# Folding inspection drone

**Who it is for**
- Inspection teams who check roofs, masts, bridges and power lines, and carry the aircraft to site by car and on foot.
- They order online. The aircraft travels by parcel and must fly straight out of the box, without tools.

**Product**
- A battery-powered folding multirotor with a stabilised camera head at the nose.

**Flight targets**
- Mass ready to fly: 2,160 g.
- Payload: 385 g under the belly.
- Hover: 35 minutes on one battery, at a mean draw of 265 W.
- If one motor fails, it must still make a controlled landing.
- It senses obstacles in every direction.

**Camera head**
- One thermal and two visible cameras, one of them telephoto.
- It points from 30° above level to straight down, and 80° to each side.
- Turning the head by hand, in the parcel or in use, must not tear its wiring.

**Size and handling**
- Folded, with propellers on, it fits a case measuring 700 x 500 x 240 mm inside.
- The owner replaces blades and landing gear with hand tools, so that a hard landing does not become a return.
- It survives a 50 mm drop onto its feet with full payload.

**Environment**
- IP55, from -20 to +45 °C.

**Must fit**
- Our 18.5 V chargers.
- Our attachments: four M3 screws on a 60 x 40 mm rectangle, up to 60 mm deep, powered over USB-C.

**Volume and supply**
- 12,000 a year.
- We assemble, wire and test in house, and have a prototype shop with printers and machine tools. Regular suppliers cover circuit boards, sheet metal, composites, forgings, plastic and rubber moulding, castings, machining, extrusions, springs, foam cutting and coatings.

**Design reasoning**

**1. Energy and loads**

Five lithium-polymer cells of 8.4 Ah give 18.5 V and 155 Wh. Over 35 minutes that allows 266 W. My piece-by-piece estimate is 2.49 kg: battery 0.65, body 0.79, arms 0.48, rotors 0.33, gimbal and front guard 0.24. With payload it is 2.88 kg. The load cases are hover, full thrust, one dead motor, and the 50 mm drop.

**2. Surviving a dead motor: two rotors on each arm**

- Four single rotors could hover on about 265 W, but losing one removes a whole corner's lift.
- Six in a ring, at the 340 mm pitch used here, would span 985 mm and need two more hinges.
- Eight rotors, in counter-rotating pairs on four arms, keep lift at every corner. The price is power: an estimated 315 W. I put the safe landing first, but the shorter hover stays an open miss. Even at 315 W, 35 minutes take 184 Wh and so a heavier pack. Question to the buyer: may mass and draw rise for that, or will over 2.5 kg and under 30 minutes do?

The propellers are 305 mm across, which leaves 35 mm between neighbouring discs.

**3. Rotor drives**

Each rotor lifts 2.49 x 9.81 / 8 = 3.05 N in hover, at about 4,000 rpm and 0.07 N m. The motor gives 0.022 N m/A, so the drive's 7 A limit yields 0.15 N m. A lone survivor that carried its whole corner would need about 2 x 0.07 = 0.14 N m. With payload it would need 0.16, which is too much. The flight controller must therefore also stop the rotor on the opposite corner that turns against the dead one. Lift and torque then stay balanced, and with payload each of the six others carries 2.88 x 9.81 / 6 = 4.7 N, which takes 0.07 x 4.7/3.05 = 0.11 N m. That leaves about a quarter of the limit for steering and added weight, but exceeds the rated 0.09, so the motors' heating on the way down has to be tested. The model that follows lacks the new guards, and stays unreleased until these are right.

At the top speed of 6,500 rpm thrust would be 3.05 x (6,500/4,000)² = 8 N. That is more than 7 A can drive, so I take it as the upper bound. A wave washer preloads the two 4 x 9 x 4 bearings with 12 N, so the upper rotor's pull does not unseat them.

Blades swing ±100° on posts, so a knocked blade gives way.

**4. Battery behind, camera ahead, belly free**

A pack under the belly is the obvious alternative. Ours is 53 mm high without its front band, and the belly stands 74 mm above the ground. Only 21 mm would remain for a 60 mm attachment. The pack therefore slides in at the upper rear and two hooked latches hold it. The camera hangs under the nose.

**5. Arms that fold and stay open**

Open, the discs cover 785 x 645 mm, so fixed arms do not fit the case. The front arms fold back 100° and the rear ones 60°. The folded aircraft is 601 x 431 x 214 mm, widest over the rear guards. The front guard must come off first, and stands in the free end of the case.

A plain locking pin would leave play at the rotor. Instead, a spring presses two hardened face cams together. Each notch lies 5° beyond the arm's stop, so the spring keeps the arm against it. The force is 31 N/mm x 3.1 mm = 97 N. On a 45° ramp at 4.6 mm radius it holds 0.45 N m before friction, against 0.15 N m from one motor at its peak.

Each arm is a box of two glass-filled nylon shells. At that bound, two rotors bend the front root by 16 N x 182 mm = 2.9 N m. Over a section modulus of about 640 mm³ that is 5 MPa. Two shells also let the leads be laid in and a motor be changed.

**6. Steadying the camera**

Three direct-drive motors avoid gear play. With the axes balanced, they mainly accelerate inertia. To reach 100°/s in 0.05 s (35 rad/s²):

| Axis | Inertia, estimated | Needs | Rated |
|---|---|---|---|
| Yaw | 3.7e-4 kg m² | 0.013 N m | 0.04 |
| Roll | 3.0e-4 kg m² | 0.011 N m | 0.03 |
| Pitch | 0.5e-4 kg m² | 0.002 N m | 0.03 |

Yaw, roll and pitch each run on two 6 x 10 x 3 bearings; the far side of the head has one, in which its shaft floats. Leads pass through hollow shafts, and five steel pins stop the axes before the wiring tightens.

Four silicone dampers of about 1.6 N/mm carry 0.23 kg: √(6,400/0.23)/2π = 27 Hz, well below the rotors' 67 Hz.

**7. Landing gear**

Feet under the motors would stand in the lower propellers' way. Two carbon skids on splayed struts bolt to the chassis instead, 286 mm apart.

The chassis is one aluminium casting with a 1.25 mm deck. Two keels carry battery and rear-arm loads forward to the leg beam. I estimate 150 to 170 N a leg in the drop. Over the 99 mm from keel to skid that makes up to 17 N m. A web 4.2 mm wide would have a section modulus of about 74 mm³ and reach 230 MPa, but the casting yields at about 160. The web is therefore 7.4 mm wide, and the beam 14 mm where it runs flat between the gaskets. This gives about 130 mm³. The stiffer beam may raise the load to 185 N, and then sees 185 x 99 / 130, or about 140 MPa. That leaves about a tenth for heavier guards, and costs 11 g.

**8. Dry boards, moving air**

The processor module makes 15 W. A blower drives outside air past folded fins in a duct that is sealed from the boards. Foam gaskets close the shells, and membranes cover the vents of the boards' room. The motors stay open and drain.

Six 200° cameras look out from the nose, upward and from the belly.

**9. Power and leads**

Two drive boards carry four motors each: 4 x 7 = 28 A at peak, within their 30 A feeds. Separate fuses for gimbal and head keep a chafed lead from stopping the flight controller. Motor leads wrap round the hinges. The front ones need 16 mm of slack, which lies inside the arm, outside the body's seals.

**Making**

- **Body shells, ASA, injection moulded:** colour runs through and stands sun. Walls are 1 to 1.2 mm, with 1° draft.
- **Arms, guards, blades, leg joints, PA6-GF30, injection moulded:** 192,000 blades a year justify the moulds.
- **Battery case and base, PC-ABS V0, injection moulded:** flame-retardant round the cells.
- **Chassis, gimbal links, head, motor bases, bells and hubs, aluminium A380, die cast:** drafted, then machined only at seats, holes, threads and cable grooves.
- **Cams, stainless 420, metal injection moulded and hardened.** The regular suppliers don't cover this process, so one has to be found.
- **Shafts and gimbal housings, turned; flat plates, stamped; heat sink, extruded.**
- **Seals:** foam is die cut, rubber compression moulded.
- **Bought:** motor windings and magnets, bearings, cameras, cells, carbon tubes, connectors, blower, antennas and screws.

**Assembly and service**

1. Build the motors, fit them to the arm shells, lay the leads and close the arms.
2. Set cams and arms on the chassis; fit pins and hinge caps.
3. Fit drive boards and battery socket above, main board and heat sink below.
4. Wire the gimbal as a unit, hang it in the nose floor and fit that.
5. Plug in the shells' leads and close the shells on their gaskets.
6. Add legs, guards, propellers and battery.

Two M2.5 screws release a propeller's blades, and two M3 screws a leg.

**Check against the brief**

| Target | Verdict |
|---|---|
| 2,160 g | Missed: about 2,490 g estimated, and more with the new guards |
| 385 g payload | To be tested; hover needs about 0.08 N m of the rated 0.09 |
| 35 min hover | Missed: 155 Wh / 315 W = 30 min at best, about 27 with a reserve |
| 265 W | Missed: about 315 W |
| One motor out | To be tested: with payload, six rotors need about 0.11 N m each, within the limit of 0.15 but above the rated 0.09, so the motors' heat sets the time to land |
| Obstacle sensing | To be tested for blind spots |
| Three cameras | Met: one thermal, two visible (10 mm, and 35 mm telephoto) |
| Pointing | Met for the angles: pitch ±140°, yaw ±90°. Straight ahead at 30° up the sight lines pass under the nose, but well short of 80° to the side the front propellers enter the picture; will the buyer accept turning the aircraft for those views? |
| Head turned by hand | Stops fitted; to be tested |
| Case | Met as drawn: 601 x 431 x 214 mm; room for the four new guards still to be checked |
| Ready without tools | Met as drawn: open arms, plug in the front guard, slide in battery; the new guards must plug in by hand too |
| Travel by parcel | Open: above 100 Wh the battery ships as dangerous goods; carrier, packing and the charge allowed on the way, which decides whether it can fly at once, have to be settled |
| Owner repairs | Met: hex-socket screws with a locking patch |
| 50 mm drop with payload | To be tested; the leg beam should see about 140 MPa and yields at about 160 |
| IP55, -20 to +45 °C | To be tested; the unsinked drive boards may run hottest |
| 18.5 V charging | Met for voltage: 5 x 3.7 V; the chargers' connector, and how the battery's switches close for charging, are not in the model yet |
| Attachments | Met for fit: M3 inserts at 60 x 40 mm, USB-C, 74 mm of height for 60; question to the buyer: do 5 V and 0.5 A power them all? |
| 12,000 a year | Processes suit it; cost not worked out |

One more weakness: even at their widest, the three guard loops stay inside the blade tips, by about 20 mm at the rear and 50 mm at the front, so they do not fence them off. The front left arm has none. Every arm needs a guard that passes outside both propellers' tips and pulls off for the case; weight and packing have to be worked out.

design.py (build123d, millimetres) builds the pieces and their assembly, and ends with product, the parts list, where each made piece names the folder of its shop programs. Its other words: bodies: what moves as one, the first standing still; joins: how the copies of a body hold; joints: a tree, each at 0 in the pose drawn; stops: copies that meet at the end of a range; followers: pushed along until they touch; springs: their two ends; cables: drawn only; order: each copy with the way it comes from, and how far; show: about six seconds of the product at work; bends: pressed aside as the other moves; limbs: a latch, tab or flap that bends as part of its piece; yearly: how many are made in a year; spec: the ratings, loads, sizes and flows of such a product; drives: what moves each axis; tools: tool points with their payload; balances: it walks, flies, swims or balances. Part 1 of 6:

FILE: design.py
"""Folding inspection drone: four arms with coaxial rotors, a three-axis camera gimbal and a slide-in battery."""
import math
from functools import cache

from build123d import *

# The nose points to -y and the aircraft's left is +x. Outlines give the left half; body pieces are built in place.

# ---- Layout
ARM_Z = 123  # the seam of the arm shells, midway between the two rotors
ROTOR_AT = {"front": (240, -170), "rear": (220, 170)}
ARM_LENGTH = {"front": 195, "rear": 155}
ARM_SWEEP = {"front": -28, "rear": 31}  # degrees behind abeam
ARM_FOLD = {"front": 100, "rear": 60}  # rearward, until the motors stand within the track of the skids
HINGE_AT = {end: (x - ARM_LENGTH[end] * math.cos(math.radians(ARM_SWEEP[end])), y - ARM_LENGTH[end] * math.sin(math.radians(ARM_SWEEP[end]))) for end, (x, y) in ROTOR_AT.items()}
CORNERS = [("front", 1), ("front", -1), ("rear", 1), ("rear", -1)]
PROP_HEADING = [(58, 57), (119, 132), (124, 124), (64, 125)]  # upper and lower propeller of each corner, as parked

# ---- Mouldings and fasteners
WALL, COVER_WALL, NOSE_WALL, SEAM = 1, 1.1, 1.2, 0.3
DRAFT, RIB_DRAFT, CAST_DRAFT, OUTER_DRAFT = 1, 0.6, 3, 1.5  # mouldings; their ribs and bores; die castings inside and outside
SMALL_SCREW, SMALL_PILOT, SMALL_CLEAR, SMALL_BOSS = 2.2, 1.8, 2.5, 4.6  # tapping screws
LARGE_SCREW, LARGE_PILOT, LARGE_CLEAR, LARGE_BOSS = 2.9, 2.4, 3.2, 5.2
PITCH = {1.6: 0.35, 2: 0.4, 2.5: 0.45, 3: 0.5, 4: 0.7}
CLEAR = {1.6: 1.8, 2: 2.3, 2.5: 2.8, 3: 3.3}
THREAD_RUNOUT = 3  # pitches of drilled hole under a blind thread
INSERT_D, INSERT_LENGTH, INSERT_BOSS = 4, 4, 8

# ---- Body
HALF_WIDTH, BODY_FRONT, BODY_REAR, BODY_CORNER = 54.5, -112, 193, 8
BODY_PLAN = [(HALF_WIDTH - BODY_CORNER, BODY_FRONT), (HALF_WIDTH, BODY_FRONT + BODY_CORNER), (HALF_WIDTH, BODY_REAR - 4), (HALF_WIDTH - 4, BODY_REAR)]
CHASSIS_BOTTOM, CHASSIS_TOP = 106, 112.7
GASKET, GASKET_GAP, GASKET_WIDTH = 1, 0.65, 3  # foam, squeezed by a third
COVER_RIM, SHELL_RIM = CHASSIS_TOP + GASKET_GAP, CHASSIS_BOTTOM - GASKET_GAP
ROOF_Z, ROOF_HALF, CREASE_Z, ROOF_BLEND, EDGE_BLEND = 190, 40, 172, 4, 2
NOSE_TIP, CHEEK_FROM, CHEEK_ANGLE, CHEEK_BLEND = -203.5, 18, 15, 4
NOSE_SLOPE = [(-146, ROOF_Z), (-174, 185), (-202, 172.5)]  # (y, z) down the middle of the nose
BROW = [(54, -190, 173), (40, -192, 178), (40, -160, 188.5)]  # the facet over each cheek
SCOOP = [(54, -58, 136), (53.5, -70, 172), (46, -50, 165)]  # the ramp into the side louvres
NOSE_SEAM = [(16, -148), (24, -160), (90, -160)]
SKIRT_LINE = [(-210, 143), (-192, 143), (-160, 139), (-106.5, 129), (-106, COVER_RIM)]  # (y, z): lower edge of nose and cover
CHIN_NOTCH = [(28, 142.5), (18, 148)]  # (x, z)
PANEL_HALF, PANEL_TOP, PANEL_DEPTH, PANEL_GROOVE = 17.5, -175, 1.2, (0.3, 0.6)  # the groove down each side: its least width, and its depth
NOSE_VENTS, NOSE_VENT_PITCH, NOSE_VENT = 7, 4.6, (3.2, 3.6)
LENS_X, LENS_Z, BEACON_AT, BEACON_HOLE, BEACON_RING = 41.5, 161, (10, 161), 5.1, (8, 0.6)
CAMERA_D, CAMERA_LENGTH, CAMERA_BEZEL, FISHEYE = 14, 11, 18.6, 10
CAMERA_FLAT = 0.8  # the depth of the flat that clocks a camera in its hole
NOSE_LUG_AT, NOSE_LUG_Z = (29, -153.5), 178.5
TOWER_HALF, TOWER_REAR, TOWER_FALL = 47, 48.8, (32, 186.5)
SHOULDER_LOW, SHOULDER_TOP = 135.5, (46, 149)
LOUVRES, LOUVRE_AT, LOUVRE, LOUVRE_PITCH = 4, (-31, 159), (32, 2.2), 4.2
LEAD_EXIT, LEAD_D = (-26, 152), 3.4  # (y, z) of the rear lamp's lead
BUTTON_Y, BUTTON, BUTTON_PAD = 15, (22, 11), (13, 5.5)
BUTTON_WEB, BUTTON_FLANGE = (3, 0.85), 2.5  # width and thickness of the web that flexes; the width of the bonded flange
WELL_HALF, WELL_Z = 43.5, 133
RAIL_Y, RAIL_LENGTH, RAIL_REACH, RAIL_Z, RAIL_RAMP = (75, 155), 16, 1.2, (135.3, 138.1), (7, 2)  # the ramp's length and rise
PACK_STOP, PACK_RUNNER, OVERTRAVEL = (28, 36), 3, 0.4  # the ribs that stop the battery just past its latches, from x to x; the width of the runners behind them
LATCH_X, LATCH_WIDTH, LATCH_LEAF, LATCH_BARB, LATCH_HOOK, LATCH_SWING = 16, 14, 2, 1.8, 10, 4.8  # the last two in degrees
LATCH_Y, LATCH_SEAT_Z, LATCH_STOP_Z = (147, 158, 199), 129, 125.5  # heel, root and tip; the two floors of its pocket
ANTENNA_AT, ANTENNA_LUG, ANTENNA_Z, ANTENNA_LENGTH, ANTENNA_FOOT = (53.5, 181), 15, 141, 73, 12
ANTENNA_LEAD_X, ANTENNA_HOLE = 50.5, 4  # it passes the pigtail's U.FL plug, and the bonded foot shuts it
HARNESS_NOTCH, HARNESS_Y = (16, 129.5), {"front": HINGE_AT["front"][1] - 4, "rear": HINGE_AT["rear"][1] + 2}  # width and top of the opening beside each hinge
HARNESS_WAYS = {"front": [(0, 1.4), (0, -1.4)], "rear": [(-4.5, 1.4), (4, -1.4)]}  # where the motor leads cross it, from its middle and the arm's seam
SEAL, SEAL_SQUEEZE, MEMBRANE, MEMBRANE_LAP = 3, 0.8, 0.2, 2.5  # foam bulkheads; vent membranes and patches
FAIRING_Y, FAIRING = (-50, -17), (9.5, 17)  # the rounded shoulder behind each front hinge: its ends, width and height
COVER_POSTS = [(48.4, -10), (48.4, 46), (36, 172)]
BELLY_Z, BELLY_HALF, BELLY_FRONT, BELLY_REAR = 74, 49.5, -109, 143
INTAKE_SLOTS, INTAKE_PITCH, INTAKE_SLOT, INTAKE_Z = 17, 4.6, (2.4, 21), 90
FLANK_PANEL, FLANK_DEPTH = [(-97, 99), (-98, BELLY_Z - 1), (30, BELLY_Z - 1), (22, 99)], 0.5  # (y, z): the sunken field ahead of each grille
GRILLE_AT, GRILLE_CELLS, GRILLE_PITCH, GRILLE_HOLE = (66, 87), (6, 3), (6, 4.8), (4.6, 3.4)
GRILLE_FRAME, GRILLE_STUD = (1.8, 0.6), (40, 4.5)  # width and height of the frame; y and diameter of the stud ahead of it
SHELL_WELLS, SHELL_WELL_TOP = [(41, -94), (41, 122)], 104
DRAINS, DRAIN_D = [(30, -102), (42, 66)], 2.5  # in the air duct
BELLY_CAMERAS, BELLY_BAYS, BELLY_BAY_X, BAY_PITCH, PORT_AT = (-88, 120), (-5, 35), 30, 30, (38, 15)
FLOOR_Z, FLOOR_HOLE, FLOOR_POST, FLOOR_POST_TOP, FLOOR_FOOT = 149, 36, (38, -153), 162, (28, -104.5)
FLOOR_RIM, FLOOR_RIM_Y, FLOOR_GAP = (0.9, 155), (-178, -99.5), 2  # the rim's thickness at its top, and that top; its ends; the gap to the cover, in which the foam is squeezed by a third
NOSE_SEAL_Y, NOSE_SEAL_WAYS = -143.5, [(0, 168), (29, 169), (-29, 169)]  # its front face, and the holes for leads as (x, z)

# ---- Air duct, from the intake past the fins to both grilles
DUCT_WALL, DUCT_HALF, DUCT_FUNNEL, DUCT_CROSS, DUCT_HOOD = 0.9, 24.2, [(40.2, -103), (24.2, -85)], (46.4, 85.6), 102.2
DUCT_LEADS = (12, -60)  # the grommet for the leads of fan and camera

# ---- Side pods
POD_AT, POD_D, POD_TOP, POD_RIM, DOME_D, DOME_TOP = (60.5, 11), 26, 174, 129, 22, 195.2
POD_BEAD, POD_BLEND = (2.6, 258), 1.2  # the bead up the front of the pod: diameter and angle; the rounding of its shoulder
POD_LEDGE_Z = SHOULDER_LOW - 0.5
POD_PLAN = [(44, -15), (58, -13), (73, 7), (73, 67), (44, 67)]
POD_FACETS = [[(73, 7, 137), (73, 67, 137), (50, 30, 158)], [(50, 35, 158), (73, 30, 142), (55, 67, 143)], [(58, -13, 134), (73, 7, 137), (50, -2, 153)]]
POD_SCREWS, POD_LEAD_AT, POD_BAY = [(50.4, 6.1), (50.4, 15.9)], (50.4, POD_AT[1]), [(64, 31), (64, 31 + BAY_PITCH)]

# ---- Hinges
CAP_PLAN = {"front": [(54.8, -103), (75, -103), (83.5, -87), (82.5, -71), (67, -51), (54.8, -51)], "rear": [(54.8, 69), (74, 70.5), (97, 77.5), (103, 90), (98, 102), (72, 117), (54.8, 120)]}
CAP_SCREWS = {"front": [(58, -98.8), (58, -54.6)], "rear": [(58.1, 73.6), (58.1, 115.3)]}
CAP_TOP, CAP_WALL, CAP_STEP = {"front": 146.5, "rear": 144.5}, 1.1, 0.4  # the step marks off the lid
LEAD_CLIP, LEAD_CLIP_AT, LEAD_CLIP_ANGLE = (-12.5, 3.4, 1.5, 128.5), (77, 62, 124.8), -45  # on each rear cap, across the lamp's lead: its ends, thickness and top; the lead's place in it
BARREL_D, CAM_D, CAM_HOUSING, PIN_D, PIN_SHOULDER, PIN_HEAD = 25.4, 11, 13.8, 5, 25, (9, 4)
CAM_KEY, CAM_HEIGHT, CAM_LIFT, CAM_HOLLOW, SLIDER_HEIGHT, CAM_EAR = (7, 1.5), 5.1, 1.2, 7, 3.5, (3, 6.7)
CAM_PRELOAD = 5  # degrees that each notch lies beyond its stop, so that the spring takes up the play
CAM_NOTCHES = [0, ARM_FOLD["front"] + 2 * CAM_PRELOAD]  # the rest of the half turn is the rear fold
HINGE_SPRING = {"wire": 1.6, "outer": 10, "active_coils": 3.5, "free_length": 16.3, "fitted_length": 13.2}
STOP_LUG, STOP_BLOCK = (8.2, 12, 52, 4.3), 22  # radii, degrees and height of the arm's lug; degrees of the block at each end of its slot

# ---- Arms, from the hinge along +x, with the seam at z = 0
ARM_WALL, ARM_CHAMFER = 1.1, 3
ARM_LAP, LAP_PLAY = (0.5, 0.7), 0.12  # thickness and height of the lip that covers the seam
ARM_SCREWS, LAST_SCREW = {"front": (28, 4), "rear": (23, 3)}, 26  # from below: the first one's place, and their count; the last lies so far inboard of the rotor
ARM_WELL, ARM_NEST, WELL_FLOOR = 4.6, 1, 1.2  # each upper post nests in the top of its screw's well, and so takes the shear between the shells
MOTOR_SLEEVE, SLEEVE_PRESS = (4.5, 3.2, 6.5, 0.5), 0.06  # each motor screw tightens on a metal sleeve: outside, bore, flange and its thickness
ARM_ROOT, ARM_TIP = (10, 14, -10), (8.2, 9, -8.3)  # half width, top, bottom
RING_D, RING_HALF, RING_FLOOR = 38.5, 10, 2
GUARD_SEAT, GUARD_SCREW_PITCH, GUARD_PAD_Z = 51, 12, -9.6  # the seat lies this far inboard of the rotor
LEAD_ENTRY, ARM_BAND = 33, (38, 4, 0.8)  # where the rear lamp's lead enters the arm; the place, width and height of the band behind it
ARM_BLEND = [(27, 0), (20, 1.1), (13.5, 4.4)]  # the beam flares into the motor ring: distance from the rotor, and extra half width
LAMP_WINDOW = (20, 7)

# ---- Guards: corner points (along the arm, rearward, radius) from the seat, and the slope of their plane
GUARD_D, GUARD_BRACE_D, GUARD_SADDLE = 4.5, 3.7, (22, 11, 3)
GUARD_DEPTHS = (9, 6, 5, 6, 9)  # round a rear loop, whose oval section deepens toward the saddle: 5 N do not bring it down to the blades
GUARD_CLIP_Y, GUARD_CLIP, GUARD_SLEEVE, GUARD_GRIP = 24, (7.2, 2), (-11, 5), 0.08  # the front guard plugs into two slit sleeves: their diameter and slit, and their ends
GUARD_BARB, GUARD_NOSE, GUARD_SPLIT = 0.5, 3.5, (1.2, 4)  # each plug is split, and its outer prong hooks behind the sleeve: the barb, its ramp, the split's width and root
# Each loop runs on past the lower rotor's hub, which turns, and closes at its seat on the arm
GUARD_LOOP = {"front": [(13, GUARD_CLIP_Y, 7), (28, 108, 16), (106, 60, 55), (130, -12, 35), (84, -52, 50), (16, -50, 17), (16, -GUARD_CLIP_Y, 8)],
              "rear": [(0, 14, 12), (106, 78, 24), (122, -8, 140), (98, -104, 60), (48, -138, 20), (0, -46, 60)]}
GUARD_BRACE = [(118.7, -8, 0), (76, -52, 70), (8.3, -62, 0)]
GUARD_SLOPE = {"front": (0, 0.13), "rear": (-0.02, 0.06)}

# ---- Rotor drives, from the arm's face outward along +z
BELL_D, BELL_Z, BELL_SHOULDER, BELL_TOP, BELL_NECK, BELL_WALL = 37, 3.2, 19.5, 27, 18.5, 1.2
STATOR_D, STATOR_BORE, STATOR_Z, STATOR_STACK, STATOR_TEETH, MAGNETS = 31, 12, 7.2, 8, 12, 14
MAGNET_RING_D, AIR_GAP = 35, 0.25
MOTOR_HOLES, MOTOR_PILOT, BASE_BOSS_Z = 25, 13, 4.6  # four M3 on a 25 mm circle
ROTOR_BEARING, ROTOR_BEARING_Z, SHAFT_D, SHAFT_END = (4, 9, 4), (-1.5, 11.2), 4, -4.2  # bearings 684
WAVE_WASHERS = {"rotor": (4.1, 6.4, 0.4, 0.9, 12), "gimbal": (6.1, 7.9, 0.5, 0.9, 10), "blade": (5.1, 8, 0.4, 0.8, 8)}  # bore, outside, fitted and free height, newtons
WAVE_STRIP, WAVE_BITE = 0.15, 0.2
HUB_SCREWS, HUB_PIVOT, HUB_BASE, HUB_POST, HUB_PLATE, HUB_END = 12, 11.5, 2, (5, 3.8), 1.2, 10.5  # two M3, 12 mm apart
BLADE_EYE, BLADE_CONE, BLADE_SWING, BLADE_STOP = (11, 3.4), 1.4, 100, (5, 4.6, 2.4)  # the stop pins' place and diameter
# from the pivot: x, leading edge, trailing edge, angle, thickness, edge land, camber
BLADE_ROWS = [(3, 4.2, -4.2, 0, 3, 2.4, 0), (10, 5.2, -5.4, 2, 2.9, 2, 0), (20, 9, -12, 15, 2.3, 1.1, 0.4), (33, 12.5, -19, 20, 1.9, 0.8, 1), (48, 12.3, -18.8, 17, 1.7, 0.8, 1.1),
              (70, 10.8, -16.2, 13.5, 1.4, 0.8, 1), (95, 9.2, -13.6, 10.5, 1.2, 0.8, 0.8), (120, 7.6, -11.2, 8.5, 1.1, 0.8, 0.6), (133, 6.2, -10, 7.5, 1, 0.8, 0.5), (141, 3, -9.2, 7, 1, 0.8, 0.3)]

# ---- Landing gear
SKID_X, SKID_Y, SKID_AHEAD, LEG_SPLAY = 143, -42, 102, 32.5
SKID_BEHIND = 134  # the rear end of the skid
SKID_LENGTH = SKID_AHEAD + SKID_BEHIND
TUBE_D, TUBE_BORE, SLEEVE_D, FOOT_D, FOOT_LENGTH, FOOT_END = 14, 13, 17.4, 19, 21, 3
TEE_LENGTH, TEE_SOCKET, SOCKET_LENGTH, SOCKET_STOP, SOCKET_SCREWS = 36, 40, 27, 9, 28
SOCKET_FLANGE = (20, 37, 4.2)  # it takes the leg's whole bending in a landing
SKID_Z = FOOT_D / 2
LEG_LENGTH = (CHASSIS_BOTTOM - SKID_Z) / math.cos(math.radians(LEG_SPLAY))
LEG_TOP_X = SKID_X - LEG_LENGTH * math.sin(math.radians(LEG_SPLAY))
LEG_WING = [(54, -70), (82, -74), (LEG_TOP_X + 7, -60), (LEG_TOP_X + 7, -22.5), (LEG_TOP_X - 6, -21), (61, -21), (54, -15)]

# ---- Gimbal
HEAD_Y, HEAD_Z, YAW_Y = -180, 90, -170
HEAD_HALF, HEAD_CORNER, HEAD_FRONT, HEAD_SEAM, HEAD_REAR, HEAD_WALL, HEAD_PAD = (30.8, 26), 7.5, -20, -15, 24, 1.05, (32, 23)
THERMAL_AT, TELE_AT, NARROW_AT, BLANK_AT = (-14.5, 10.5), (10.5, -11), (14, 13.5), (-15, -13.5)  # (x, z) on the head's face
LENS_RING, LENS_RING_HEIGHT, LENS_HOLE, NARROW_WINDOW = 27.5, 3.5, 19, 18
THERMAL_CAMERA, TELE_CAMERA, NARROW_DEPTH = (12, 21, 11, 14), (26, 14, 6, 13), 14  # barrel, core, its depth, glass
HEAD_SCREWS, HEAD_POST_END = [(-21, -15), (22.5, -16), (0.8, 18.5)], 3
JOINT_D, JOINT_HEIGHT, JOINT_FLANGE, JOINT_DISC = 31, 11.5, 2.6, 1.6
JOINT_STATOR, JOINT_STATOR_Z, JOINT_RING_D = (26, 12, 4), 4.7, 29.4
JOINT_BEARING, JOINT_BEARING_Z, JOINT_BORE = (6, 10, 3), (2.2, 6.2), 4.2  # bearings MR106
BASE_SCREWS, CUP_SCREWS = 21, 16.5  # circles of three M2
JOINT_PILOT = (7, 0.8)  # the shaft's spigot, which centres it in a reamed hole of the link
YOKE_BACK, YOKE_BAR, YOKE_HALF_HEIGHT, YOKE_PLATE, YOKE_COVER = 36, 3.6, 8, 2.4, 3.2
YAW_ARM, YAW_ARM_WIDTH, YAW_ARM_CLEAR, YAW_GROOVE, YAW_SLOT = 4.2, 15, 52.4, (3.4, 3), 12  # the groove runs right through for 12 mm, where the leads turn into it
YOKE_GROOVE, YOKE_STRIP = (30, 3, 1.9, 20), (60, 6)  # for the leads, in the cross bar's inner face: half length, width, depth and the cutter; the strip that covers it
YOKE_SLOTS = {1: 2, -1: 3.4}  # the head goes in from below, and its leads pass up a slot in each side plate
IDLER_FLOAT = 0.2  # the idler's base slides in so far on its shaft while the head goes in
YOKE_INNER = HEAD_PAD[0] + JOINT_HEIGHT
ROLL_PAD_Y = HEAD_Y + YOKE_BACK + YOKE_BAR + JOINT_HEIGHT
YAW_PAD_Z = HEAD_Z + YAW_ARM_CLEAR + YAW_ARM
GIMBAL_PLATE_Z, GIMBAL_PLATE = YAW_PAD_Z + JOINT_HEIGHT, 1.2
# End stops lie just beyond the controller's ranges. They keep a hand from winding off the leads, and the Hall sensors are homed on them
STOP_PIN, STOP_PRESS, STOP_RADIUS = (2.5, 12), 0.02, 18  # ISO 2338
YAW_STOP, ROLL_STOP, PITCH_STOP = (20.5, 102, 96), (194, 104), (162, -45)  # radius, angle and swing of the pin; the angles of the fixed and the moving pin; those of the fixed pin and the head's lug
GROMMETS = {"lead": (4, 1.3), "shaft": (7, 6), "lamp": (5, LEAD_D - 0.2), "twin": (JOINT_PILOT[0], 2.3), "blind": (JOINT_PILOT[0], 0)}  # hole and bore
GROMMET_NECK, GROMMET_FLANGE, LINER_BORE, LINER_PRESS, LINED_JOINTS = 1.5, 0.4, 3.85, 0.2, (0, 1, 3)  # leads twist in the yaw, roll and idler shafts
DAMPERS, DAMPER_NECK, DAMPER_BALL, DAMPER_WALL = [(24, -184), (24, -152)], 8, 11.2, 0.7

# ---- Battery
PACK_HALF, PACK_Y, PACK_Z, PACK_BAND, PACK_CHAMFER, PACK_WALL = 43, (51, 184), (133.2, 186), (73, 191), 4.5, 1
PACK_FLANGE, PACK_RIM, PACK_NECK, SLIDE_PLAY = 135, 138.4, 143, 0.25
PACK_PANEL = (1.2, 150, 84)  # the sunken flank behind the band: its depth, its foot, and where its slanting front edge meets that
PACK_KEY, PACK_VENT = 10, ((0, 61), 5)  # the length of the groove that is closed at the rear; the relief vent's place and diameter
CELL, CELL_Y, CELLS, CELL_PAD = (74, 106, 8.4), 126.5, 5, (30, 70, 9.4)  # the pad leaves the cells 5 mm to swell
CELL_TAB, CELL_TAB_X = (11, 0.3), 27.5
CELL_SENSOR = (0.5, 10, 4)  # the thermistor on the middle cell's flank
PLUG, PLUG_Z = (24, 8), 143
PLUG_WINDOW, PLUG_GASKET = (14, 137, 148.5), 4  # half width, sill and top of the cover's window; width and thickness of the foam, which the latched battery squeezes by a third

# ---- Electronics
BOARD_SCREW_X = 28
DRIVE_BOARD, DRIVE_BOARD_Y, DRIVE_HOLES_Y, DRIVE_BOARD_Z = (64, 68, 1), (-64, 94), 30, 117
BOARD_CORNER = 2
MAIN_BOARD, MAIN_BOARD_Y, MAIN_HOLES_Y, MAIN_BOARD_Z = (66, 124, 1), 0, (-57, 6, 38), 102.5
MODULE, MODULE_Y, PAD, SINK_LENGTH, SINK_BASE, SINK_HALF = (38, 40, 4), 22, (1, 0.2), 52, 1.2, 24
FINS, FIN_PITCH, FIN_STRIP, FIN_HEIGHT, FIN_LENGTH = 21, 2, 0.2, 19, 44  # with 0.5 l/s of air they keep the module's 15 W within 35 K of it
FAN, FAN_AT, FAN_Z, FAN_HOLES = (30, 10), (3, -27), 80.5, 24
FAN_OUTLET = (-11, 5, 1.2)  # from x to x, and the wall above and below it
SATELLITE_BOARD, SATELLITE_Y, SATELLITE_Z, SATELLITE_HOLES = (46, 78, 1), -14, 179, (19, 35)
GIMBAL_BOARD, GIMBAL_BOARD_Y, GIMBAL_BOARD_Z, GIMBAL_HOLES_X = (66, 30, 1), -124, 156, 29.5
INERTIAL_BOARD, INERTIAL_AT, INERTIAL_PAD = (18, 16, 1), (0, -12), (16, 14, 3)
HEAD_BOARD, HEAD_BOARD_AT, HEAD_BOARD_Z, HEAD_BOARD_POSTS = (34, 26, 1), (1, -1), -14.5, [(0.5, 8.5), (-11, -9)]
BATTERY_BOARD, BATTERY_BOARD_Y = (74, 47, 1.2), 70
SENSOR_BOARD, SENSOR_LEAD = (7.2, 14.4, 253, 347, 0.6), (10.8, 262)  # radii, angles, thickness; radius and angle of the wire pads
PATCH, PATCH_Y, SWITCH, SWITCH_TRAVEL = (18, 18, 4), -36, (4.2, 3.2, 2.5), 0.25
PORT, PORT_DEPTH, USB_C = (12, 6.5), 8, (8.34, 2.56)  # the mouth of a USB-C socket
USB_TONGUE, PORT_FLAP, PORT_TAB, PORT_STRAP, PORT_ANCHOR = (6.69, 0.7), 1.2, (6, 4.5), (3, 0.6), (0, 12.5)
SOCKET_POSTS, SOCKET_Z = (18, 40), 140.5
SPRUE_AT, SPRUE_HOLE = (0, 40), 11  # the chassis is fed in its middle, and the sprue drilled out
FRONT_SPAR, REAR_SPAR, CHASSIS_WALL, BEAM_WIDTH, RAIL_WIDTH = -79, 90, 1.25, 6, 4
CROSS_BEAMS = (FRONT_SPAR, SKID_Y, SPRUE_AT[1], REAR_SPAR)
# The chassis's ribs, sized for full thrust and for a drop of 50 mm on sliding or gripping feet: x from, x to, y from, y to, foot
CHASSIS_RIBS = {"front spar": (0, 50.5, FRONT_SPAR - 0.8, FRONT_SPAR + 0.8, 103), "front spar's end": (42, 66, FRONT_SPAR - 1.9, FRONT_SPAR + 1.9, CHASSIS_BOTTOM),
                "rear spar": (0, 50.5, REAR_SPAR - 0.9, REAR_SPAR + 0.9, 101), "rear spar's end": (41, 85, REAR_SPAR - 2.2, REAR_SPAR + 2.2, CHASSIS_BOTTOM),
                "leg beam's web": (0, 50.5, SKID_Y - 3.7, SKID_Y + 3.7, 103.6), "front leg rib": (44, LEG_TOP_X + 2, SKID_Y - 18.2, SKID_Y - 15.8, CHASSIS_BOTTOM),
                "socket rib": (LEG_TOP_X - 1.2, LEG_TOP_X + 1.2, SKID_Y - SOCKET_SCREWS / 2, SKID_Y + SOCKET_SCREWS / 2, CHASSIS_BOTTOM),
                "wing rib": (64.7, 66.8, -72, SKID_Y, CHASSIS_BOTTOM), "front corner": (51.4, 54, -104.5, -96, CHASSIS_BOTTOM),
                "socket stay": (SOCKET_POSTS[0] - 0.8, SOCKET_POSTS[0] + 0.8, SOCKET_POSTS[1], REAR_SPAR, 108),
                "feed rib": (0, HALF_WIDTH - 0.5, SPRUE_AT[1] - 0.85, SPRUE_AT[1] + 0.85, CHASSIS_BOTTOM)}
# The leg beam widens where it runs flat between the two gaskets, as (x, half width), and has a crown under the drive board
LEG_BEAM, LEG_CROWN = [(40, 3.8), (49, 7), (57, 7), (LEG_TOP_X + 6, 2)], (50, 3.8, 114)
REAR_LEG_RIB = [(44, -33), (54, -31.5), (LEG_TOP_X, -29.2), (LEG_TOP_X, -26.8), (54, -25.5), (44, -25.5)]  # from the keel to the socket's rear screw
REAR_RAIL = [(50.8, REAR_SPAR), (54, REAR_SPAR), (54, 135), (53, 135)]  # it carries the battery's end
LUG_WINDOW = [(61, 95), (77, 95), (79, 105), (70, 112), (63, 112)]  # under each rear hinge cap
# The keels carry the battery and the rear arms forward to the legs: x, thickness at the deck, and the lower edge as (y, z)
KEEL_X, KEEL, KEEL_FOOT = 44.2, 2.1, [(FRONT_SPAR, 103), (SKID_Y - 6, 95), (SKID_Y + 32, 95), (REAR_SPAR, 104)]


# ================================================================ Features
def both(half):
    """The points of the left side, followed by those of the right."""
    return [*half, *((-x, y) for x, y in reversed(half))]


def ring_of(d, count, start=0):
    return [(d / 2 * math.cos(math.radians(start + k * 360 / count)), d / 2 * math.sin(math.radians(start + k * 360 / count))) for k in range(count)]


def polar(radius, angle):
    return ring_of(2 * radius, 1, angle)[0]


def oblong(x0, x1, y0, y1):
    return [(x0, y0), (x1, y0), (x1, y1), (x0, y1)]


def shrunk(points, by):
    """An outline with every side moved inward."""
    corners = [Vector(p) for p in points]
    turn = math.copysign(1, sum(a.cross(b).Z for a, b in zip(corners, corners[1:] + corners[:1])))
    moved = []
    for before, corner, after in zip(corners[-1:] + corners[:-1], corners, corners[1:] + corners[:1]):
        m, n = (Vector(0, 0, turn).cross(side).normalized() for side in (corner - before, after - corner))
        moved.append(corner + (m + n) * (by / (1 + m.dot(n))))
    return [(p.X, p.Y) for p in moved]


def outline(points, plane=Plane.XY, radius=0):
    with BuildSketch(plane) as sketch:
        Polygon(*points, align=None)
        if radius:
            fillet(sketch.vertices(), radius)
    return sketch.sketch


def pad(points, start, end, draft=0, radius=0, plane=Plane.XY, mode=Mode.ADD):
    """An outline extruded from one level of a plane to another; with draft it narrows on the way."""
    if not draft:
        return extrude(outline(points, plane.offset(start), radius), end - start, dir=plane.z_dir, mode=mode)
    lean = abs(end - start) * math.tan(math.radians(draft))
    return loft([outline(points, plane.offset(start), radius), outline(shrunk(points, lean), plane.offset(end), radius and max(radius - lean, 0.3))], ruled=True, mode=mode)


def boss(places, d, start, end, draft=0, plane=Plane.XY, mode=Mode.ADD):
    """Round posts, d across at their end; with draft they thicken toward their start."""
    root = d / 2 + abs(end - start) * math.tan(math.radians(draft))
    low, high = (root, d / 2) if end > start else (d / 2, root)
    with Locations(*[plane.location * Pos(x, y, (start + end) / 2) for x, y in places]):
        Cone(low, high, abs(end - start), mode=mode) if draft else Cylinder(d / 2, abs(end - start), mode=mode)


def hole(places, d, start, end, draft=0, plane=Plane.XY):
    boss(places, d, start, end, draft, plane, Mode.SUBTRACT)


def camera_hole(at, play, start, end, plane=Plane.XY, flat=-1):
    """A hole for a navigation camera, with its flat toward the plane's y times flat."""
    with BuildSketch(plane.offset(start)) as section:
        with Locations(at):
            Circle(CAMERA_D / 2 + play)
        with Locations((at[0], at[1] + flat * (CAMERA_D - CAMERA_FLAT + 0.1))):
            Rectangle(CAMERA_D, CAMERA_D, mode=Mode.SUBTRACT)
    with BuildPart() as room:
        extrude(section.sketch, end - start, dir=plane.z_dir)
    return room.part


def pilot(places, d, mouth, end):
    """Cored holes for tapping screws or inserts, d across where these grip."""
    hole(places, d - 2 * lean(abs(end - mouth) - 3, RIB_DRAFT), mouth, end, RIB_DRAFT)


def tapped(places, size, start, end, plane=Plane.XY, blind=True):
    """Metric threads from start to end; a blind one is drilled on past its thread."""
    hole(places, size, start, end, plane=plane)
    if blind:
        hole(places, size - PITCH[size], end, end + math.copysign(THREAD_RUNOUT * PITCH[size], end - start), plane=plane)


def turned(profile, mode=Mode.ADD, plane=Plane.XY):
    """A profile of (radius, height) revolved about the plane's normal."""
    section = Plane(plane.origin, x_dir=plane.x_dir, z_dir=-plane.y_dir)
    return revolve(outline(profile, section), Axis(plane.origin, plane.z_dir), mode=mode)


def facet(corners, inside, inset=0, pair=False):
    """Planes off all that lies beyond three corners, seen from a point inside; a pair cuts the right side too."""
    for side in (1, -1) if pair else (1,):
        a, b, c = (Vector(side * x, y, z) for x, y, z in corners)
        normal = (b - a).cross(c - a).normalized()
        normal *= math.copysign(1, normal.dot(a - Vector(inside)))
        split(bisect_by=Plane(a - normal * inset, z_dir=normal), keep=Keep.BOTTOM)


def across(a, b):
    """Three corners of the facet that runs across the body through two points (y, z)."""
    return [(0, *a), (0, *b), (1, *b)]


def along(a, b):
    """Three corners of the facet that runs along the body through two points (x, z)."""
    return [(a[0], 0, a[1]), (b[0], 0, b[1]), (b[0], 1, b[1])]


def sector(inner, outer, start, end, z):
    with BuildSketch(Plane.XY.offset(z)) as sketch:
        with BuildLine():
            inside, outside = (CenterArc((0, 0), r, start, end - start) for r in (inner, outer))
            Line(inside @ 0, outside @ 0)
            Line(inside @ 1, outside @ 1)
        make_face()
    return sketch.sketch


def lean(height, draft=DRAFT):
    return height * math.tan(math.radians(draft))


SIDE = Plane.YZ  # points are (y, z), levels are x
FRONT = Plane.XZ  # points are (x, z), levels are -y
CENTRE = [(0, 0)]


# ================================================================ Body
def side_at(z):
    return HALF_WIDTH - lean(z - COVER_RIM)


NOSE_PLAN = [(CHEEK_FROM, NOSE_TIP), (HALF_WIDTH, NOSE_TIP + lean(HALF_WIDTH - CHEEK_FROM, CHEEK_ANGLE))]


def cheek(side):
    """The face round a nose camera, with its normal pointing out."""
    normal = Vector(side * math.sin(math.radians(CHEEK_ANGLE)), -math.cos(math.radians(CHEEK_ANGLE)), lean(1)).normalized()
    y = NOSE_TIP + lean(LENS_X - CHEEK_FROM, CHEEK_ANGLE) + lean(LENS_Z - COVER_RIM) / math.cos(math.radians(CHEEK_ANGLE))
    return Plane((side * LENS_X, y, LENS_Z), x_dir=Vector(0, 0, 1).cross(normal), z_dir=normal)


def drafted_block(plan, top, inset):
    """The plan of the cover's rim, carried up with draft; it starts below the rim so that the rim is cut clean."""
    pad(shrunk(plan, inset - lean(5 + inset)), COVER_RIM - 5 - inset, top - inset, DRAFT)


def blend_creases(form, inset):
    """Rounds the creases that run along the roof; the facets of the nose stay crisp."""
    fillet(form.edges().filter_by(Axis.Y).filter_by_position(Axis.Z, CREASE_Z - 3, ROOF_Z), ROOF_BLEND - inset)


@cache
def fore_form(inset):
    """The faceted nose and shoulders."""
    inside = (0, -120, 150)
    with BuildPart() as form:
        drafted_block(both([*NOSE_PLAN, (HALF_WIDTH, -40)]), ROOF_Z, inset)
        fillet([edge for edge in form.edges() if abs(edge.tangent_at().Z) > 0.9 and abs(edge.center().X) > LENS_X and edge.center().Y < PANEL_TOP], CHEEK_BLEND - inset)
        facet(along((ROOF_HALF, ROOF_Z), (side_at(CREASE_Z), CREASE_Z)), inside, inset, pair=True)
        blend_creases(form, inset)
        for a, b in zip(NOSE_SLOPE, NOSE_SLOPE[1:]):
            facet(across(a, b), inside, inset)
        facet(BROW, inside, inset, pair=True)
        facet(SCOOP, inside, inset, pair=True)
    return form.part


@cache
def tower_form(inset):
    """The narrow waist between the scoops, up to the battery."""
    inside = (0, 0, 150)
    with BuildPart() as form:
        drafted_block(both([(TOWER_HALF, -90), (TOWER_HALF, TOWER_REAR)]), ROOF_Z, inset)
        facet(along((ROOF_HALF - 1, ROOF_Z), (TOWER_HALF - 1, CREASE_Z)), inside, inset, pair=True)
        blend_creases(form, inset)
        facet(across((TOWER_FALL[0], ROOF_Z), (TOWER_REAR, TOWER_FALL[1])), inside, inset)
    return form.part


@cache
def deck_form(inset):
    """The low rear deck, with the battery's well, a pocket for each latch and a ledge for each side pod."""
    with BuildPart() as form:
        drafted_block(both([(HALF_WIDTH, -90), *BODY_PLAN[2:]]), SHOULDER_TOP[1], inset)
        if not inset:
            fillet([edge for edge in form.edges() if edge.center().Y > BODY_REAR - 6 and abs(edge.tangent_at().Z) > 0.9], EDGE_BLEND)
        facet(along(SHOULDER_TOP, (side_at(SHOULDER_LOW), SHOULDER_LOW)), (0, 0, 120), inset, pair=True)
        pad(shrunk(oblong(-WELL_HALF, WELL_HALF, TOWER_REAR - 8, BODY_REAR + 9), -inset), WELL_Z - inset, ROOF_Z, -RIB_DRAFT, mode=Mode.SUBTRACT)
        for side in (1, -1):
            ledge = oblong(side * (TOWER_HALF - 2), side * 60, POD_AT[1] - 9, POD_AT[1] + 9)
            pad(shrunk(ledge, -inset), POD_LEDGE_Z - inset, ROOF_Z, -DRAFT, mode=Mode.SUBTRACT)
            for start, floor, gap in ((LATCH_Y[0] - 0.3, LATCH_SEAT_Z, 0.2), (LATCH_Y[1], LATCH_STOP_Z, 0.5)):
                pocket = oblong(side * LATCH_X - LATCH_WIDTH / 2 - gap, side * LATCH_X + LATCH_WIDTH / 2 + gap, start, BODY_REAR + 9)
                pad(shrunk(pocket, -inset), floor - inset, WELL_Z + 1, -DRAFT, mode=Mode.SUBTRACT)
    return form.part


@cache
def panel_recess(inset, x0, x1, depth):
    """A sunken strip down the nose."""
    with BuildPart() as recess:
        pad(shrunk(oblong(x0, x1, NOSE_TIP - 9, PANEL_TOP), -inset), COVER_RIM - 9, ROOF_Z, -RIB_DRAFT)
        add(fore_form(inset + depth), mode=Mode.SUBTRACT)
        split(bisect_by=Plane.XY.offset(SKIRT_LINE[0][1] - 9), keep=Keep.TOP)
    return recess.part


@cache
def upper_form(inset=0):
    """The outside of nose and top cover as one solid; with an inset, the room in them."""
    with BuildPart() as form:
        for block in (fore_form(inset), tower_form(inset), deck_form(inset)):
            add(block)
        add(panel_recess(inset, -PANEL_HALF, PANEL_HALF, PANEL_DEPTH), mode=Mode.SUBTRACT)
        for side in (1, -1):
            add(panel_recess(inset, side * (PANEL_HALF - PANEL_GROOVE[0]), side * PANEL_HALF, PANEL_DEPTH + PANEL_GROOVE[1]), mode=Mode.SUBTRACT)
    return form.part


@cache
def below_rim():
    """All that lies under the lower edge of nose and top cover."""
    far = 300
    with BuildPart() as below:
        pad([(-far, SKIRT_LINE[0][1]), *SKIRT_LINE[1:], (far, COVER_RIM), (far, 0), (-far, 0)], -far, far, plane=SIDE)
        pad(both([(CHIN_NOTCH[0][0], 0), *CHIN_NOTCH]), -NOSE_TIP - 12, far, plane=FRONT)
    return below.part


@cache
def nose_region(gap):
    """All that lies ahead of the nose's seam, which leans for draft."""
    with BuildPart() as region:
        pad(shrunk(both([(NOSE_SEAM[-1][0], NOSE_TIP - 30), *reversed(NOSE_SEAM)]), gap), ROOF_Z + 20, CHASSIS_BOTTOM - 20, -RIB_DRAFT)
    return region.part


def make_nose():
    vent_y = PANEL_TOP - NOSE_VENT[1] / 2 - 0.6
    with BuildPart() as nose:
        add(upper_form())
        add(nose_region(SEAM / 2), mode=Mode.INTERSECT)
        add(upper_form(NOSE_WALL), mode=Mode.SUBTRACT)
        add(below_rim(), mode=Mode.SUBTRACT)
        add(nose_lugs())
        face = -NOSE_TIP - lean(BEACON_AT[1] - COVER_RIM) - PANEL_DEPTH
        boss([BEACON_AT], BEACON_RING[0], face - NOSE_WALL / 2, face + BEACON_RING[1], CAST_DRAFT, FRONT)
        hole(both([NOSE_LUG_AT]), SMALL_CLEAR, NOSE_LUG_Z, ROOF_Z)
        with Locations((0, vent_y, ROOF_Z - 8)), GridLocations(NOSE_VENT_PITCH, 0, NOSE_VENTS, 1):
            Box(*NOSE_VENT, 12, mode=Mode.SUBTRACT)
        for place in both([(LENS_X - 0.15, LENS_Z)]):
            add(camera_hole(place, 0.3, -NOSE_TIP - 14, -NOSE_TIP, FRONT), mode=Mode.SUBTRACT)
        hole([BEACON_AT], BEACON_HOLE, -NOSE_TIP - 6, -NOSE_TIP, plane=FRONT)
    return nose.part


@cache
def nose_lugs():
    """Two tongues that reach under the top cover."""
    (x, y), seam = NOSE_LUG_AT, NOSE_SEAM[-1][1]
    with BuildPart() as lugs:
        for side in (1, -1):
            pad(oblong(side * x - 3.3, side * x + 3.3, seam - 1.4, seam + 2), NOSE_LUG_Z, ROOF_Z, -DRAFT)
        add(nose_region(SEAM / 2), mode=Mode.INTERSECT)
        for side in (1, -1):
            pad(oblong(side * x - 3.3, side * x + 3.3, seam - 1.4, y + 3.5), NOSE_LUG_Z, NOSE_LUG_Z + 2)
        add(fore_form(COVER_WALL / 2), mode=Mode.INTERSECT)
    return lugs.part


def stadium(size, z, at=(0, 0)):
    with BuildSketch(Plane.XY.offset(z)) as sketch:
        with Locations(at):
            SlotOverall(*size)
    return sketch.sketch


SATELLITE_SCREWS = [(x, SATELLITE_Y + y) for x, y in both([SATELLITE_HOLES, (SATELLITE_HOLES[0], -SATELLITE_HOLES[1])])]
# screw posts under the cover: places, outside, pilot, tip, root, end of the pilot hole
COVER_BOSSES = [(both(COVER_POSTS[:2]), LARGE_BOSS, LARGE_PILOT, CHASSIS_TOP, SHOULDER_TOP[1], 136), (both(COVER_POSTS[2:]), LARGE_BOSS, LARGE_PILOT, CHASSIS_TOP, WELL_Z, WELL_Z - 2),
                (both([FLOOR_POST]), LARGE_BOSS, LARGE_PILOT, FLOOR_POST_TOP, ROOF_Z, 186), (both([NOSE_LUG_AT]), SMALL_BOSS, SMALL_PILOT, NOSE_LUG_Z + 2, ROOF_Z, 186.8),
                (SATELLITE_SCREWS, SMALL_BOSS, SMALL_PILOT, SATELLITE_Z + SATELLITE_BOARD[2], ROOF_Z, 188.4)]


@cache
def cover_bosses():
    with BuildPart() as bosses:
        for places, d, _, tip, root, _ in COVER_BOSSES:
            boss(places, d, root, tip, RIB_DRAFT)
        for x, y in both(COVER_POSTS[:2]):
            pad(oblong(x, math.copysign(HALF_WIDTH, x), y - 0.85, y + 0.85), SHOULDER_TOP[1], COVER_RIM + 1, RIB_DRAFT)
        boss(both([ANTENNA_AT]), ANTENNA_FOOT + 2 * COVER_WALL, SHOULDER_TOP[1], WELL_Z - COVER_WALL, DRAFT)
        for x, y in both([ANTENNA_AT]):
            pad(oblong(math.copysign(WELL_HALF, x), x, y - 2, y + 2), SHOULDER_TOP[1], WELL_Z - COVER_WALL, DRAFT)
        add(upper_form(COVER_WALL / 2), mode=Mode.INTERSECT)
    return bosses.part


def rail_underside(y, past=0):
    """A battery rail's lower edge as (y, z), with the ramp that leads the flange in."""
    (length, rise), rear = RAIL_RAMP, y + RAIL_LENGTH / 2
    return [(y - RAIL_LENGTH / 2 - past, RAIL_Z[0]), (rear - length, RAIL_Z[0]), (rear + past, RAIL_Z[0] + rise * (1 + past / length))]


@cache
def cover_openings():
    """Openings that are formed from inside: cable notches and the windows under the rails."""
    width, top = HARNESS_NOTCH
    with BuildPart() as openings:
        for side in (1, -1):
            for y in HARNESS_Y.values():
                pad([(y - width / 2, COVER_RIM - 1), (y + width / 2, COVER_RIM - 1), (y + width / 2 - 1, top), (y - width / 2 + 1, top)], side * 50, side * 58, plane=SIDE)
            for y in RAIL_Y:
                pad(rail_underside(y, 0.3) + [(y + RAIL_LENGTH / 2 + 0.4, WELL_Z - 3), (y - RAIL_LENGTH / 2 - 0.4, WELL_Z - 3)], side * (WELL_HALF - RAIL_REACH - 0.4), side * (WELL_HALF + 0.1), plane=SIDE)
    return openings.part


ANTENNA_LUG_Z = WELL_Z - 2.2
PLUG_OPENING = oblong(-PLUG_WINDOW[0], PLUG_WINDOW[0], *PLUG_WINDOW[1:])
# The upright land for the plug's gasket, which a slide forms: its half width, its top and its face
GASKET_LAND = (PLUG_WINDOW[0] + PLUG_GASKET + 0.5, PLUG_WINDOW[2] + PLUG_GASKET + 0.5, TOWER_REAR - lean(PACK_FLANGE - COVER_RIM))


def antenna_lugs():
    (x, y), half = ANTENNA_AT, ANTENNA_LUG / 2
    with BuildPart() as lugs:
        pad(oblong(WELL_HALF + 0.5, x + half, y - half, y + half), ANTENNA_LUG_Z, ANTENNA_Z, DRAFT, radius=6)
        facet(along((x - 1, ANTENNA_LUG_Z), (x + half, ANTENNA_LUG_Z + 0.8)), (x, y, ANTENNA_Z))
        mirror(about=Plane.YZ)
    return lugs.part


def antenna_sockets():
    with BuildPart() as sockets:
        boss([ANTENNA_AT], ANTENNA_FOOT + 0.1, SHOULDER_TOP[1], WELL_Z, DRAFT)
        mirror(about=Plane.YZ)
    return sockets.part


LATCH_SCREWS = both([(LATCH_X, (LATCH_Y[0] + LATCH_Y[1]) / 2)])


@cache
def latch_pilots():
    with BuildPart() as pilots:
        boss(LATCH_SCREWS, SMALL_PILOT - 0.04, LATCH_SEAT_Z, LATCH_SEAT_Z - 5.5, RIB_DRAFT)
    return pilots.part

def make_top_cover():
    with BuildPart() as cover:
        add(upper_form())
        add(antenna_lugs())
        add(nose_region(-SEAM / 2), mode=Mode.SUBTRACT)
        add(upper_form(COVER_WALL), mode=Mode.SUBTRACT)
        add(below_rim(), mode=Mode.SUBTRACT)
        add(cover_bosses())
        for places, _, d, tip, _, end in COVER_BOSSES:
            pilot(places, d, tip, end)
        # the battery's rails, stops and runners, the window for its plug, and the posts of its latches
        for x, y in both([(WELL_HALF - RAIL_REACH, y) for y in RAIL_Y]):
            pad(rail_underside(y) + [(y + RAIL_LENGTH / 2, RAIL_Z[1]), (y - RAIL_LENGTH / 2, RAIL_Z[1])], x, math.copysign(WELL_HALF + 0.5, x), plane=SIDE)
        for side in (1, -1):
            pad(oblong(side * PACK_STOP[0], side * PACK_STOP[1], TOWER_REAR - 0.9, PACK_Y[0] - OVERTRAVEL), WELL_Z, PACK_FLANGE)
            x = side * sum(PACK_STOP) / 2
            pad(oblong(x - PACK_RUNNER / 2, x + PACK_RUNNER / 2, PACK_Y[0] - OVERTRAVEL, BODY_REAR - 2), WELL_Z, PACK_Z[0])
        half, top, face = GASKET_LAND
        pad(oblong(-half, half, PACK_FLANGE, top), COVER_WALL - 0.2 - face, -face, plane=FRONT)
        pad(PLUG_OPENING, -face, 2 * COVER_WALL - face, DRAFT, plane=FRONT, mode=Mode.SUBTRACT)
        boss(LATCH_SCREWS, SMALL_BOSS, LATCH_SEAT_Z - COVER_WALL, LATCH_SEAT_Z - 6.5, DRAFT)
        add(latch_pilots(), mode=Mode.SUBTRACT)
        add(cover_openings(), mode=Mode.SUBTRACT)
        extrude(stadium((BUTTON[0] + 0.4, BUTTON[1] + 0.4), ROOF_Z, (0, BUTTON_Y)), -COVER_WALL, mode=Mode.SUBTRACT)
        for side in (1, -1):
            with Locations(SIDE.location * Pos(*LOUVRE_AT, side * TOWER_HALF)), GridLocations(0, LOUVRE_PITCH, 1, LOUVRES):
                Box(*LOUVRE, 5, mode=Mode.SUBTRACT)
            hole([LEAD_EXIT], GROMMETS["lamp"][0], side * (TOWER_HALF - 3), side * TOWER_HALF, plane=SIDE)
        hole(both(POD_SCREWS), SMALL_CLEAR, SHOULDER_LOW - 2, SHOULDER_LOW)
        hole(both([POD_LEAD_AT]), GROMMETS["lead"][0], SHOULDER_LOW - 2, SHOULDER_LOW)
        add(antenna_sockets(), mode=Mode.SUBTRACT)
        hole(both([(ANTENNA_LEAD_X, ANTENNA_AT[1])]), ANTENNA_HOLE, WELL_Z, WELL_Z - COVER_WALL)
    return cover.part


def make_battery_latch():
    """A leaf with a hooked barb, which the battery's pull draws further in. The barb's back is the finger's pad and the battery's ramp."""
    (heel, _, tip), leaf, crest = LATCH_Y, LATCH_SEAT_Z + LATCH_LEAF, PACK_Z[0] + LATCH_BARB
    face = PACK_Y[1] - lean(LATCH_BARB, LATCH_HOOK)
    riser, end = face + lean(crest - leaf, LATCH_HOOK), WELL_Z - 0.4
    profile = [(heel, LATCH_SEAT_Z), (riser + LATCH_LEAF, LATCH_SEAT_Z), (riser + LATCH_LEAF, crest - LATCH_LEAF - 0.4), (tip, end - LATCH_LEAF), (tip, end), (face, crest), (riser, leaf), (heel, leaf)]
    with BuildPart() as latch:
        for side in (1, -1):
            pad(profile, 0, side * LATCH_WIDTH / 2, RIB_DRAFT, plane=SIDE)
        hole([(0, LATCH_SCREWS[0][1])], SMALL_CLEAR, LATCH_SEAT_Z, leaf)
    return latch.part


def harness_seal(end):
    """Foam in the notch beside a hinge, which squeezes its holes shut on the leads. They are laid in through slits, which are left out"""
    with BuildPart() as seal:
        pad(harness_seal_plan(), 0, SEAL, radius=1)
        if end == "front":
            with BuildSketch():
                SlotCenterToCenter(2 * HARNESS_WAYS[end][0][1], SEAL, 90)
            extrude(amount=SEAL, mode=Mode.SUBTRACT)
        else:
            hole(HARNESS_WAYS[end], SEAL, 0, SEAL)
    return seal.part


def harness_seal_plan():
    width, top = HARNESS_NOTCH
    return both([(width / 2 + SEAL_SQUEEZE, COVER_RIM - ARM_Z), (width / 2 - 1 + SEAL_SQUEEZE, top + SEAL_SQUEEZE - ARM_Z)])


def make_front_harness_seal():
    return harness_seal("front")


def make_rear_harness_seal():
    return harness_seal("rear")


def floor_edge(z):
    return side_at(z) - COVER_WALL - FLOOR_GAP


RIM_INSIDE = floor_edge(FLOOR_RIM[1]) - FLOOR_RIM[0]
NOSE_SEAL_PLAN = both([(RIM_INSIDE, FLOOR_Z + WALL), (RIM_INSIDE, FLOOR_RIM[1]), (side_at(FLOOR_RIM[1]) - COVER_WALL + SEAL_SQUEEZE, FLOOR_RIM[1]),
                       (side_at(CREASE_Z) - COVER_WALL + SEAL_SQUEEZE, CREASE_Z - 0.3), (ROOF_HALF - 0.7, ROOF_Z - COVER_WALL + SEAL_SQUEEZE)])
NOSE_SEAL_HOLES = [([way], SEAL if way[0] else 4.5) for way in NOSE_SEAL_WAYS]


def make_nose_seal():
    """A foam bulkhead between the gimbal's vented room and the boards. Its holes are slit too"""
    with BuildPart() as seal:
        pad(NOSE_SEAL_PLAN, 0, SEAL)
        for places, d in NOSE_SEAL_HOLES:
            hole(places, d, 0, SEAL)
    return seal.part


# As (y, height above the cover's rim): from under the nose seal along the floor's rim, and down behind the skirt's edge to the shell gasket
SIDE_SEAL_PLAN = [(y, z - COVER_RIM) for y, z in ((NOSE_SEAL_Y - 2, FLOOR_Z), (SKIRT_LINE[-1][0], FLOOR_Z), SKIRT_LINE[-1], (FLOOR_RIM_Y[1] - 0.5, COVER_RIM), (FLOOR_RIM_Y[1] - 0.5, FLOOR_RIM[1] + 0.5), (NOSE_SEAL_Y - 2, FLOOR_RIM[1] + 0.5))]


def make_side_seal():
    """An elbow of foam between the nose floor's rim and the cover's skirt. With the nose seal and the shell gasket it shuts the front of the boards' room."""
    with BuildPart() as seal:
        pad(SIDE_SEAL_PLAN, 0, SEAL, radius=0.5)
    return seal.part


def fairing_form(inset=0):
    (width, height), length = FAIRING, FAIRING_Y[1] - FAIRING_Y[0]
    with BuildPart() as form:
        pad(shrunk(oblong(0, width, -length / 2, length / 2), inset), 0, height - inset, DRAFT)
        fillet(form.edges().group_by(Axis.Z)[-1].sort_by(Axis.X)[-1], width - 2 - inset)
    return form.part


def make_side_fairing():
    with BuildPart() as fairing:
        add(fairing_form())
        add(fairing_form(COVER_WALL), mode=Mode.SUBTRACT)
    return fairing.part


def make_power_button():
    """A rubber key on a closed web, whose flange is bonded under the roof all round. Its stem gives, and so takes up the tolerances between cover and switch."""
    under, (web, skin) = ROOF_Z - COVER_WALL, BUTTON_WEB
    with BuildPart() as button:
        extrude(stadium([size + 2 * (web + BUTTON_FLANGE) for size in BUTTON], under), -COVER_WALL)
        extrude(stadium([size + 2 * web for size in BUTTON], under), skin - COVER_WALL, mode=Mode.SUBTRACT)
        extrude(stadium(BUTTON, under - COVER_WALL), 2 * COVER_WALL + 0.8)
        chamfer(button.edges().group_by(Axis.Z)[-1], 0.7)
        extrude(stadium(BUTTON_PAD, ROOF_Z + 0.8), 0.6, taper=30)
        boss(CENTRE, 3, under, SATELLITE_Z + SATELLITE_BOARD[2] + SWITCH[2], DRAFT)
    return button.part


@cache
def belly_form(inset=0):
    inside = (0, 0, 100)
    knuckle = SHELL_RIM - 3
    with BuildPart() as form:
        pad(shrunk(both(BODY_PLAN), inset - lean(1 + inset)), SHELL_RIM + 1 + inset, BELLY_Z + inset, DRAFT)
        facet(along((HALF_WIDTH, knuckle), (BELLY_HALF, BELLY_Z)), inside, inset, pair=True)
        facet(across((BODY_FRONT, knuckle), (BELLY_FRONT, BELLY_Z)), inside, inset)
        facet(across((BODY_REAR, knuckle), (BELLY_REAR, BELLY_Z)), inside, inset)
        facet([(*BODY_PLAN[0], knuckle), (*BODY_PLAN[1], knuckle), (BELLY_HALF, BELLY_FRONT + BODY_CORNER, BELLY_Z)], inside, inset, pair=True)
        if not inset:
            fillet(form.edges().group_by(Axis.Z)[0], EDGE_BLEND)
        add(flank_panels(inset), mode=Mode.SUBTRACT)
    return form.part


def flank_panels(inset):
    with BuildPart() as panels:
        pad(shrunk(FLANK_PANEL, -inset), BELLY_HALF - 5, HALF_WIDTH + 1, plane=SIDE)
        facet(along((HALF_WIDTH, SHELL_RIM - 3), (BELLY_HALF, BELLY_Z)), (2 * HALF_WIDTH, 0, BELLY_Z), -FLANK_DEPTH - inset)
        mirror(about=Plane.YZ)
    return panels.part


FAN_SCREWS = [(FAN_AT[0] + s * FAN_HOLES / 2, FAN_AT[1] + s * FAN_HOLES / 2) for s in (1, -1)]
BELLY_INSERTS = both([(BELLY_BAY_X, y) for y in BELLY_BAYS])  # two of the four attachment bays; a heavy load takes both, under the centre of mass


@cache
def belly_openings():
    """Screw wells, drains, camera holes, insert holes and the service port: all that is formed from below."""
    with BuildPart() as openings:
        boss(both(SHELL_WELLS), 5.8, BELLY_Z, SHELL_WELL_TOP - WALL, DRAFT)
        boss(both(SHELL_WELLS), CLEAR[2.5], SHELL_WELL_TOP - WALL, SHELL_WELL_TOP)
        for y in BELLY_CAMERAS:
            add(camera_hole((0, y), 0.1, BELLY_Z, BELLY_Z + WALL, flat=1))
        boss(both(DRAINS), DRAIN_D, BELLY_Z, BELLY_Z + WALL)
        boss(BELLY_INSERTS, INSERT_D, BELLY_Z, BELLY_Z + INSERT_LENGTH + 1.5)
        extrude(stadium((PORT[0] + 0.2, PORT[1] + 0.2), BELLY_Z, PORT_AT), WALL)
        boss([(PORT_AT[0] + PORT_ANCHOR[0], PORT_AT[1] + PORT_ANCHOR[1])], 2.5, BELLY_Z, BELLY_Z + WALL)
    return openings.part


GRILLE_SIZE = [(cells - 1) * pitch + size + 2 for cells, pitch, size in zip(GRILLE_CELLS, GRILLE_PITCH, GRILLE_HOLE)]


def grille_frames():
    """A raised frame round each grille, and the stud ahead of it."""
    (y, z), (length, height), (width, proud) = GRILLE_AT, GRILLE_SIZE, GRILLE_FRAME
    opening, inside = oblong(y - length / 2, y + length / 2, z - height / 2, z + height / 2), BELLY_HALF - 1
    with BuildPart() as frames:
        for side in (1, -1):
            pad(shrunk(opening, -width), side * inside, side * HALF_WIDTH, DRAFT, radius=3, plane=SIDE)
            pad(opening, side * inside, side * HALF_WIDTH, -DRAFT, radius=1.2, plane=SIDE, mode=Mode.SUBTRACT)
            boss([(GRILLE_STUD[0], z - 3)], GRILLE_STUD[1], side * inside, side * HALF_WIDTH, DRAFT, SIDE)
        facet(along((HALF_WIDTH, SHELL_RIM - 3), (BELLY_HALF, BELLY_Z)), (0, 0, 100), -proud, pair=True)
    return frames.part


def bay_ribs():
    """They carry each insert's boss to the side wall."""
    with BuildPart() as ribs:
        for x, y in BELLY_INSERTS:
            pad(oblong(x, math.copysign(HALF_WIDTH, x), y - 0.45, y + 0.45), BELLY_Z + WALL, BELLY_Z + 6.4, RIB_DRAFT)
        add(belly_form(WALL / 2), mode=Mode.INTERSECT)
    return ribs.part


MAIN_UNDER_Z = MAIN_BOARD_Z - MAIN_BOARD[2]
SINK_FACE_Z = MAIN_UNDER_Z - MODULE[2] - PAD[0] + PAD[1] - SINK_BASE
DUCT_TOP, BULKHEAD_Y, OUTLET_X = SINK_FACE_Z - GASKET_GAP, FAN_AT[1] + FAN[0] / 2 + 0.3, [FAN_AT[0] + x for x in FAN_OUTLET[:2]]
FIN_HALF = ((FINS - 1) * FIN_PITCH + FIN_STRIP) / 2
FIN_WINDOW = oblong(-FIN_HALF - 0.5, FIN_HALF + 0.5, -FIN_LENGTH / 2 - 0.5, FIN_LENGTH / 2 + 0.5)
